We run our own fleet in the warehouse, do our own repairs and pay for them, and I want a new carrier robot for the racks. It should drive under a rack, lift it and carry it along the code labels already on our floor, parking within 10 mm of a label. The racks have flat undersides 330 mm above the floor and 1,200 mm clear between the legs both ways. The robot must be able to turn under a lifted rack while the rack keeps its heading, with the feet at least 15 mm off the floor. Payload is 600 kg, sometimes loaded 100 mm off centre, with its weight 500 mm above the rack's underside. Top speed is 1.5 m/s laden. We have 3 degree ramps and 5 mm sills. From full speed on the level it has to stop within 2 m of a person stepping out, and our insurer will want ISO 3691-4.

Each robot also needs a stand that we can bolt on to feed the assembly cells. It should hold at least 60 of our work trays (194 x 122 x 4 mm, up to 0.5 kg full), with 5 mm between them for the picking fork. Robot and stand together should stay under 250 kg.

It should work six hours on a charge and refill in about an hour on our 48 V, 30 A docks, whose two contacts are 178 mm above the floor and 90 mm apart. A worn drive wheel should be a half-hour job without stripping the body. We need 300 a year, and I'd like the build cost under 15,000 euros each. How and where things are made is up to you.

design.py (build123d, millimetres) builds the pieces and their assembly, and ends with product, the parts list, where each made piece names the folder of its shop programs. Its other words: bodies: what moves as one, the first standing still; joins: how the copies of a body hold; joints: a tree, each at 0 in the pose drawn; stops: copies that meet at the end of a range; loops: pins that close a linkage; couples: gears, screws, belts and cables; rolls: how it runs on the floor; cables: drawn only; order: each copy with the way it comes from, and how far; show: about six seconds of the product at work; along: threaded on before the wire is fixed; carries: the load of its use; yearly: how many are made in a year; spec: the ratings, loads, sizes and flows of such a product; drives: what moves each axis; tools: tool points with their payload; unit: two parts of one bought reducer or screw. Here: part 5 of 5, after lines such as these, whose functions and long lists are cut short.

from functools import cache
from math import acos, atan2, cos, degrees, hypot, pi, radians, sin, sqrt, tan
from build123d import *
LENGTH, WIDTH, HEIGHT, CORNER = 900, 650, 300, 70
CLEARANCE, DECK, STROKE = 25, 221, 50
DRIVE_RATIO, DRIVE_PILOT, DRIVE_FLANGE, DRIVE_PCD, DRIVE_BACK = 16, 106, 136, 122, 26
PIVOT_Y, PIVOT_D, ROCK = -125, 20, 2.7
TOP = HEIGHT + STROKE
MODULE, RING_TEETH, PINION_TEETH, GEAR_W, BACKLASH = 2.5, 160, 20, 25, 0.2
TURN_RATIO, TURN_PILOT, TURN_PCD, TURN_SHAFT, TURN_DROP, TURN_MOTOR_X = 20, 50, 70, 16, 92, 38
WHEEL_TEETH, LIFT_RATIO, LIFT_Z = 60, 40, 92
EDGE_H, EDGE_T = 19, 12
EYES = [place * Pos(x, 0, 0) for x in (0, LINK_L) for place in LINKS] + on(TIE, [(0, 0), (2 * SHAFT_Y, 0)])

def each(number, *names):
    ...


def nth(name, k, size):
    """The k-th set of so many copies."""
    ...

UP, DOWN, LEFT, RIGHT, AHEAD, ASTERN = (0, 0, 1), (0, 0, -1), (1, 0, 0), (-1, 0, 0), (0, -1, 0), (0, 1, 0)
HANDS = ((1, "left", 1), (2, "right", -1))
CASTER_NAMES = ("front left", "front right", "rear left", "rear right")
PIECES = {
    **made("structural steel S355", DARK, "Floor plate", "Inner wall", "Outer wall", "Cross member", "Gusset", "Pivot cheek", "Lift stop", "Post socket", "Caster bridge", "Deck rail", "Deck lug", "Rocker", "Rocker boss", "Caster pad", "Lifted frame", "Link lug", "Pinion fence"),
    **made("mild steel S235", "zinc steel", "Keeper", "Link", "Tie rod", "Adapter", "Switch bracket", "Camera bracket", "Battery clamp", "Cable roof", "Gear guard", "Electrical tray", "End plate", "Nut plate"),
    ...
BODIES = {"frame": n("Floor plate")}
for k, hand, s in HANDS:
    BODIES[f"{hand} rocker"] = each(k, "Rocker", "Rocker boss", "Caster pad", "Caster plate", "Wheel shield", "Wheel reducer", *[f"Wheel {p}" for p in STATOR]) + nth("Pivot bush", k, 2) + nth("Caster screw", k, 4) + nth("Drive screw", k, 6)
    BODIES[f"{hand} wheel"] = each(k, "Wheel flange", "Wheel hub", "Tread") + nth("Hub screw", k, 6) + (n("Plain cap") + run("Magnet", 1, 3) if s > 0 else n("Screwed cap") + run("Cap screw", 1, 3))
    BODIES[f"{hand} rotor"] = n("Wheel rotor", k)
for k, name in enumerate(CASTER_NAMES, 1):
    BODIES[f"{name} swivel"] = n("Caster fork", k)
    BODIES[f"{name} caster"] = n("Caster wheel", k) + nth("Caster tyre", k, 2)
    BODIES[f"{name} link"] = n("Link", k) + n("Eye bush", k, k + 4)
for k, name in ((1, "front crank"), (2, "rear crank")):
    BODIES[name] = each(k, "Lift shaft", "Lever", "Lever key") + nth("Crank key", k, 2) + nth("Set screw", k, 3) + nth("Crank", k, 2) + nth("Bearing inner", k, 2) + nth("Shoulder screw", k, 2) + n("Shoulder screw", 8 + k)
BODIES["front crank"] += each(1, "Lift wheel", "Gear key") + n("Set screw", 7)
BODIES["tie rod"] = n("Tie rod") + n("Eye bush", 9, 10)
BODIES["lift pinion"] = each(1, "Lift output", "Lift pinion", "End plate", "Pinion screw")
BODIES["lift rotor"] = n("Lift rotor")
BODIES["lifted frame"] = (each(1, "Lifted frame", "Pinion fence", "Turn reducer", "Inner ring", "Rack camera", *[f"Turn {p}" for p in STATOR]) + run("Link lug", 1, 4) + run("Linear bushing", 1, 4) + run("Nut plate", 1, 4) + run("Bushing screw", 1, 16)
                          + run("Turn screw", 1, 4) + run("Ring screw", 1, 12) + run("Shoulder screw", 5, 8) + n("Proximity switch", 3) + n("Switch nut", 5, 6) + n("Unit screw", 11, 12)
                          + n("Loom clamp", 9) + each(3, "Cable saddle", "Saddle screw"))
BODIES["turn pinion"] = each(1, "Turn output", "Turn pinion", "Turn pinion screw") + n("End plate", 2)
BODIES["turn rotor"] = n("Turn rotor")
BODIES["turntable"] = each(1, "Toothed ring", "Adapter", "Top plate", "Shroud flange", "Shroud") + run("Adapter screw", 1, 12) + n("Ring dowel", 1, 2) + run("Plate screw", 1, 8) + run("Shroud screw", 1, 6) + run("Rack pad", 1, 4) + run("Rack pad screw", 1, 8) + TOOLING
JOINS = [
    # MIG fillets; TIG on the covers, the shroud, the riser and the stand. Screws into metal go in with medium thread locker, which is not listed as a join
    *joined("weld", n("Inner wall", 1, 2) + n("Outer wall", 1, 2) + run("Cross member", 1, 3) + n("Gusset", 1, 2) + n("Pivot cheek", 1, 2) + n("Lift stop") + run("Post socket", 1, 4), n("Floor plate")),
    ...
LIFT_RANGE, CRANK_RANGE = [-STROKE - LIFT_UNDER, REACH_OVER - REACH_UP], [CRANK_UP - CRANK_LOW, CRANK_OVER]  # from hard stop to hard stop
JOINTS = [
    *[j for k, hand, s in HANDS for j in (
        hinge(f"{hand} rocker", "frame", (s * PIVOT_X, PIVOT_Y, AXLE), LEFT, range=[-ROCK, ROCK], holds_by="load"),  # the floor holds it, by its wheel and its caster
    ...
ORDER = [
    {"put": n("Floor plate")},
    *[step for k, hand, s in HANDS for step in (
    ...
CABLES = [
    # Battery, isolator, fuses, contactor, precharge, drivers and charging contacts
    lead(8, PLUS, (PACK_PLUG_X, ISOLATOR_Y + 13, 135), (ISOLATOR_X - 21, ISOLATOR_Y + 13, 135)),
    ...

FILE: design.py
product = {
    "name": "QR navigation lifting AMR, 600 kg",
    "yearly": 300,
    "pieces": PIECES,

    "bodies": BODIES,
    "joins": JOINS,
    "joints": JOINTS,
    "stops": [{"joint": f"{hand} rocker", "at": angle, "between": [f"Rocker-{k}", f"Buffer-{2 * k - (angle > 0)}"]} for k, hand, _ in HANDS for angle in (-ROCK, ROCK)]
    + [{"joint": "lift", "at": height, "between": pair} for height, pair in zip(LIFT_RANGE, (each(1, "Lifted frame", "Inner wall"), each(1, "Lever", "Lift stop")))],
    "loops": [{"between": [f"{name} link", "lifted frame"], "at": list(place.position), "axis": list(LEFT)} for name, place in zip(CASTER_NAMES, EYES[4:8])]
    + [{"between": ["tie rod", "rear crank"], "at": list(EYES[9].position), "axis": list(LEFT)}],
    "couples": [
        *[{"follows": f"{hand} rotor", "drive": f"{hand} wheel", "ratio": DRIVE_RATIO, "between": each(k, "Wheel rotor", "Wheel flange"), "unit": True} for k, hand, _ in HANDS],
        {"follows": "lift pinion", "drive": "front crank", "ratio": -WHEEL_TEETH / PINION_TEETH, "between": each(1, "Lift pinion", "Lift wheel")},
        {"follows": "lift rotor", "drive": "lift pinion", "ratio": LIFT_RATIO, "between": each(1, "Lift rotor", "Lift output"), "unit": True},
        {"follows": "turn pinion", "drive": "turntable", "ratio": -RING_TEETH / PINION_TEETH, "between": each(1, "Turn pinion", "Toothed ring")},
        {"follows": "turn rotor", "drive": "turn pinion", "ratio": TURN_RATIO, "between": each(1, "Turn rotor", "Turn output"), "unit": True},
    ],
    # 750 W gives 2.39 N m and 400 W 1.27 N m, three times that at peak. Wheels: 16:1 at 95%. Turntable: 160:1 at 90%.
    # Lift: 120:1 at 90% on the cranks' longest lever, 31 mm; nearer the ends it gives more. The drivers limit the peak of lift and turntable
    "drives": [
        *[{"joint": f"{hand} wheel", "by": each(k, "Wheel motor", "Wheel rotor"), "rated": 36, "peak": 108, "speed": 955, "brake": True} for k, hand, _ in HANDS],
        {"joint": "lift", "by": each(1, "Lift motor", "Lift rotor"), "rated": 8200, "peak": 12000, "speed": 20, "brake": True},
        {"joint": "turntable", "by": each(1, "Turn motor", "Turn rotor"), "rated": 180, "peak": 360, "speed": 45, "brake": True},
    ],
    "tools": [{"on": "Top plate-1", "at": [0, 0, TOP], "payload_kg": 600}],
    "carries": [{"on": ["Top plate-1"], "newtons": 5900}],
    "rolls": {"along": list(AHEAD), "wheels": [[f"{hand} wheel", f"Tread-{k}"] for k, hand, _ in HANDS] + [[f"{name} caster", *nth("Caster tyre", k, 2)] for k, name in enumerate(CASTER_NAMES, 1)]},
    "cables": CABLES,
    "order": ORDER,
    "show": [
        {"move": {"lift": -STROKE}, "seconds": 1.2},
        {"light": True, "move": {"roll": 500}, "seconds": 1.4},
        {"move": {"lift": 0}, "seconds": 1.2},
        {"move": {"turntable": 180}, "seconds": 2},
        {"move": {"roll": 0}, "seconds": 1.2},
    ],
    "spec": {"size": [LENGTH + 2 * EDGE_T, WIDTH + 2 * EDGE_T, None], "grams": 248000, "volts": 48, "run_hours": 6},
}
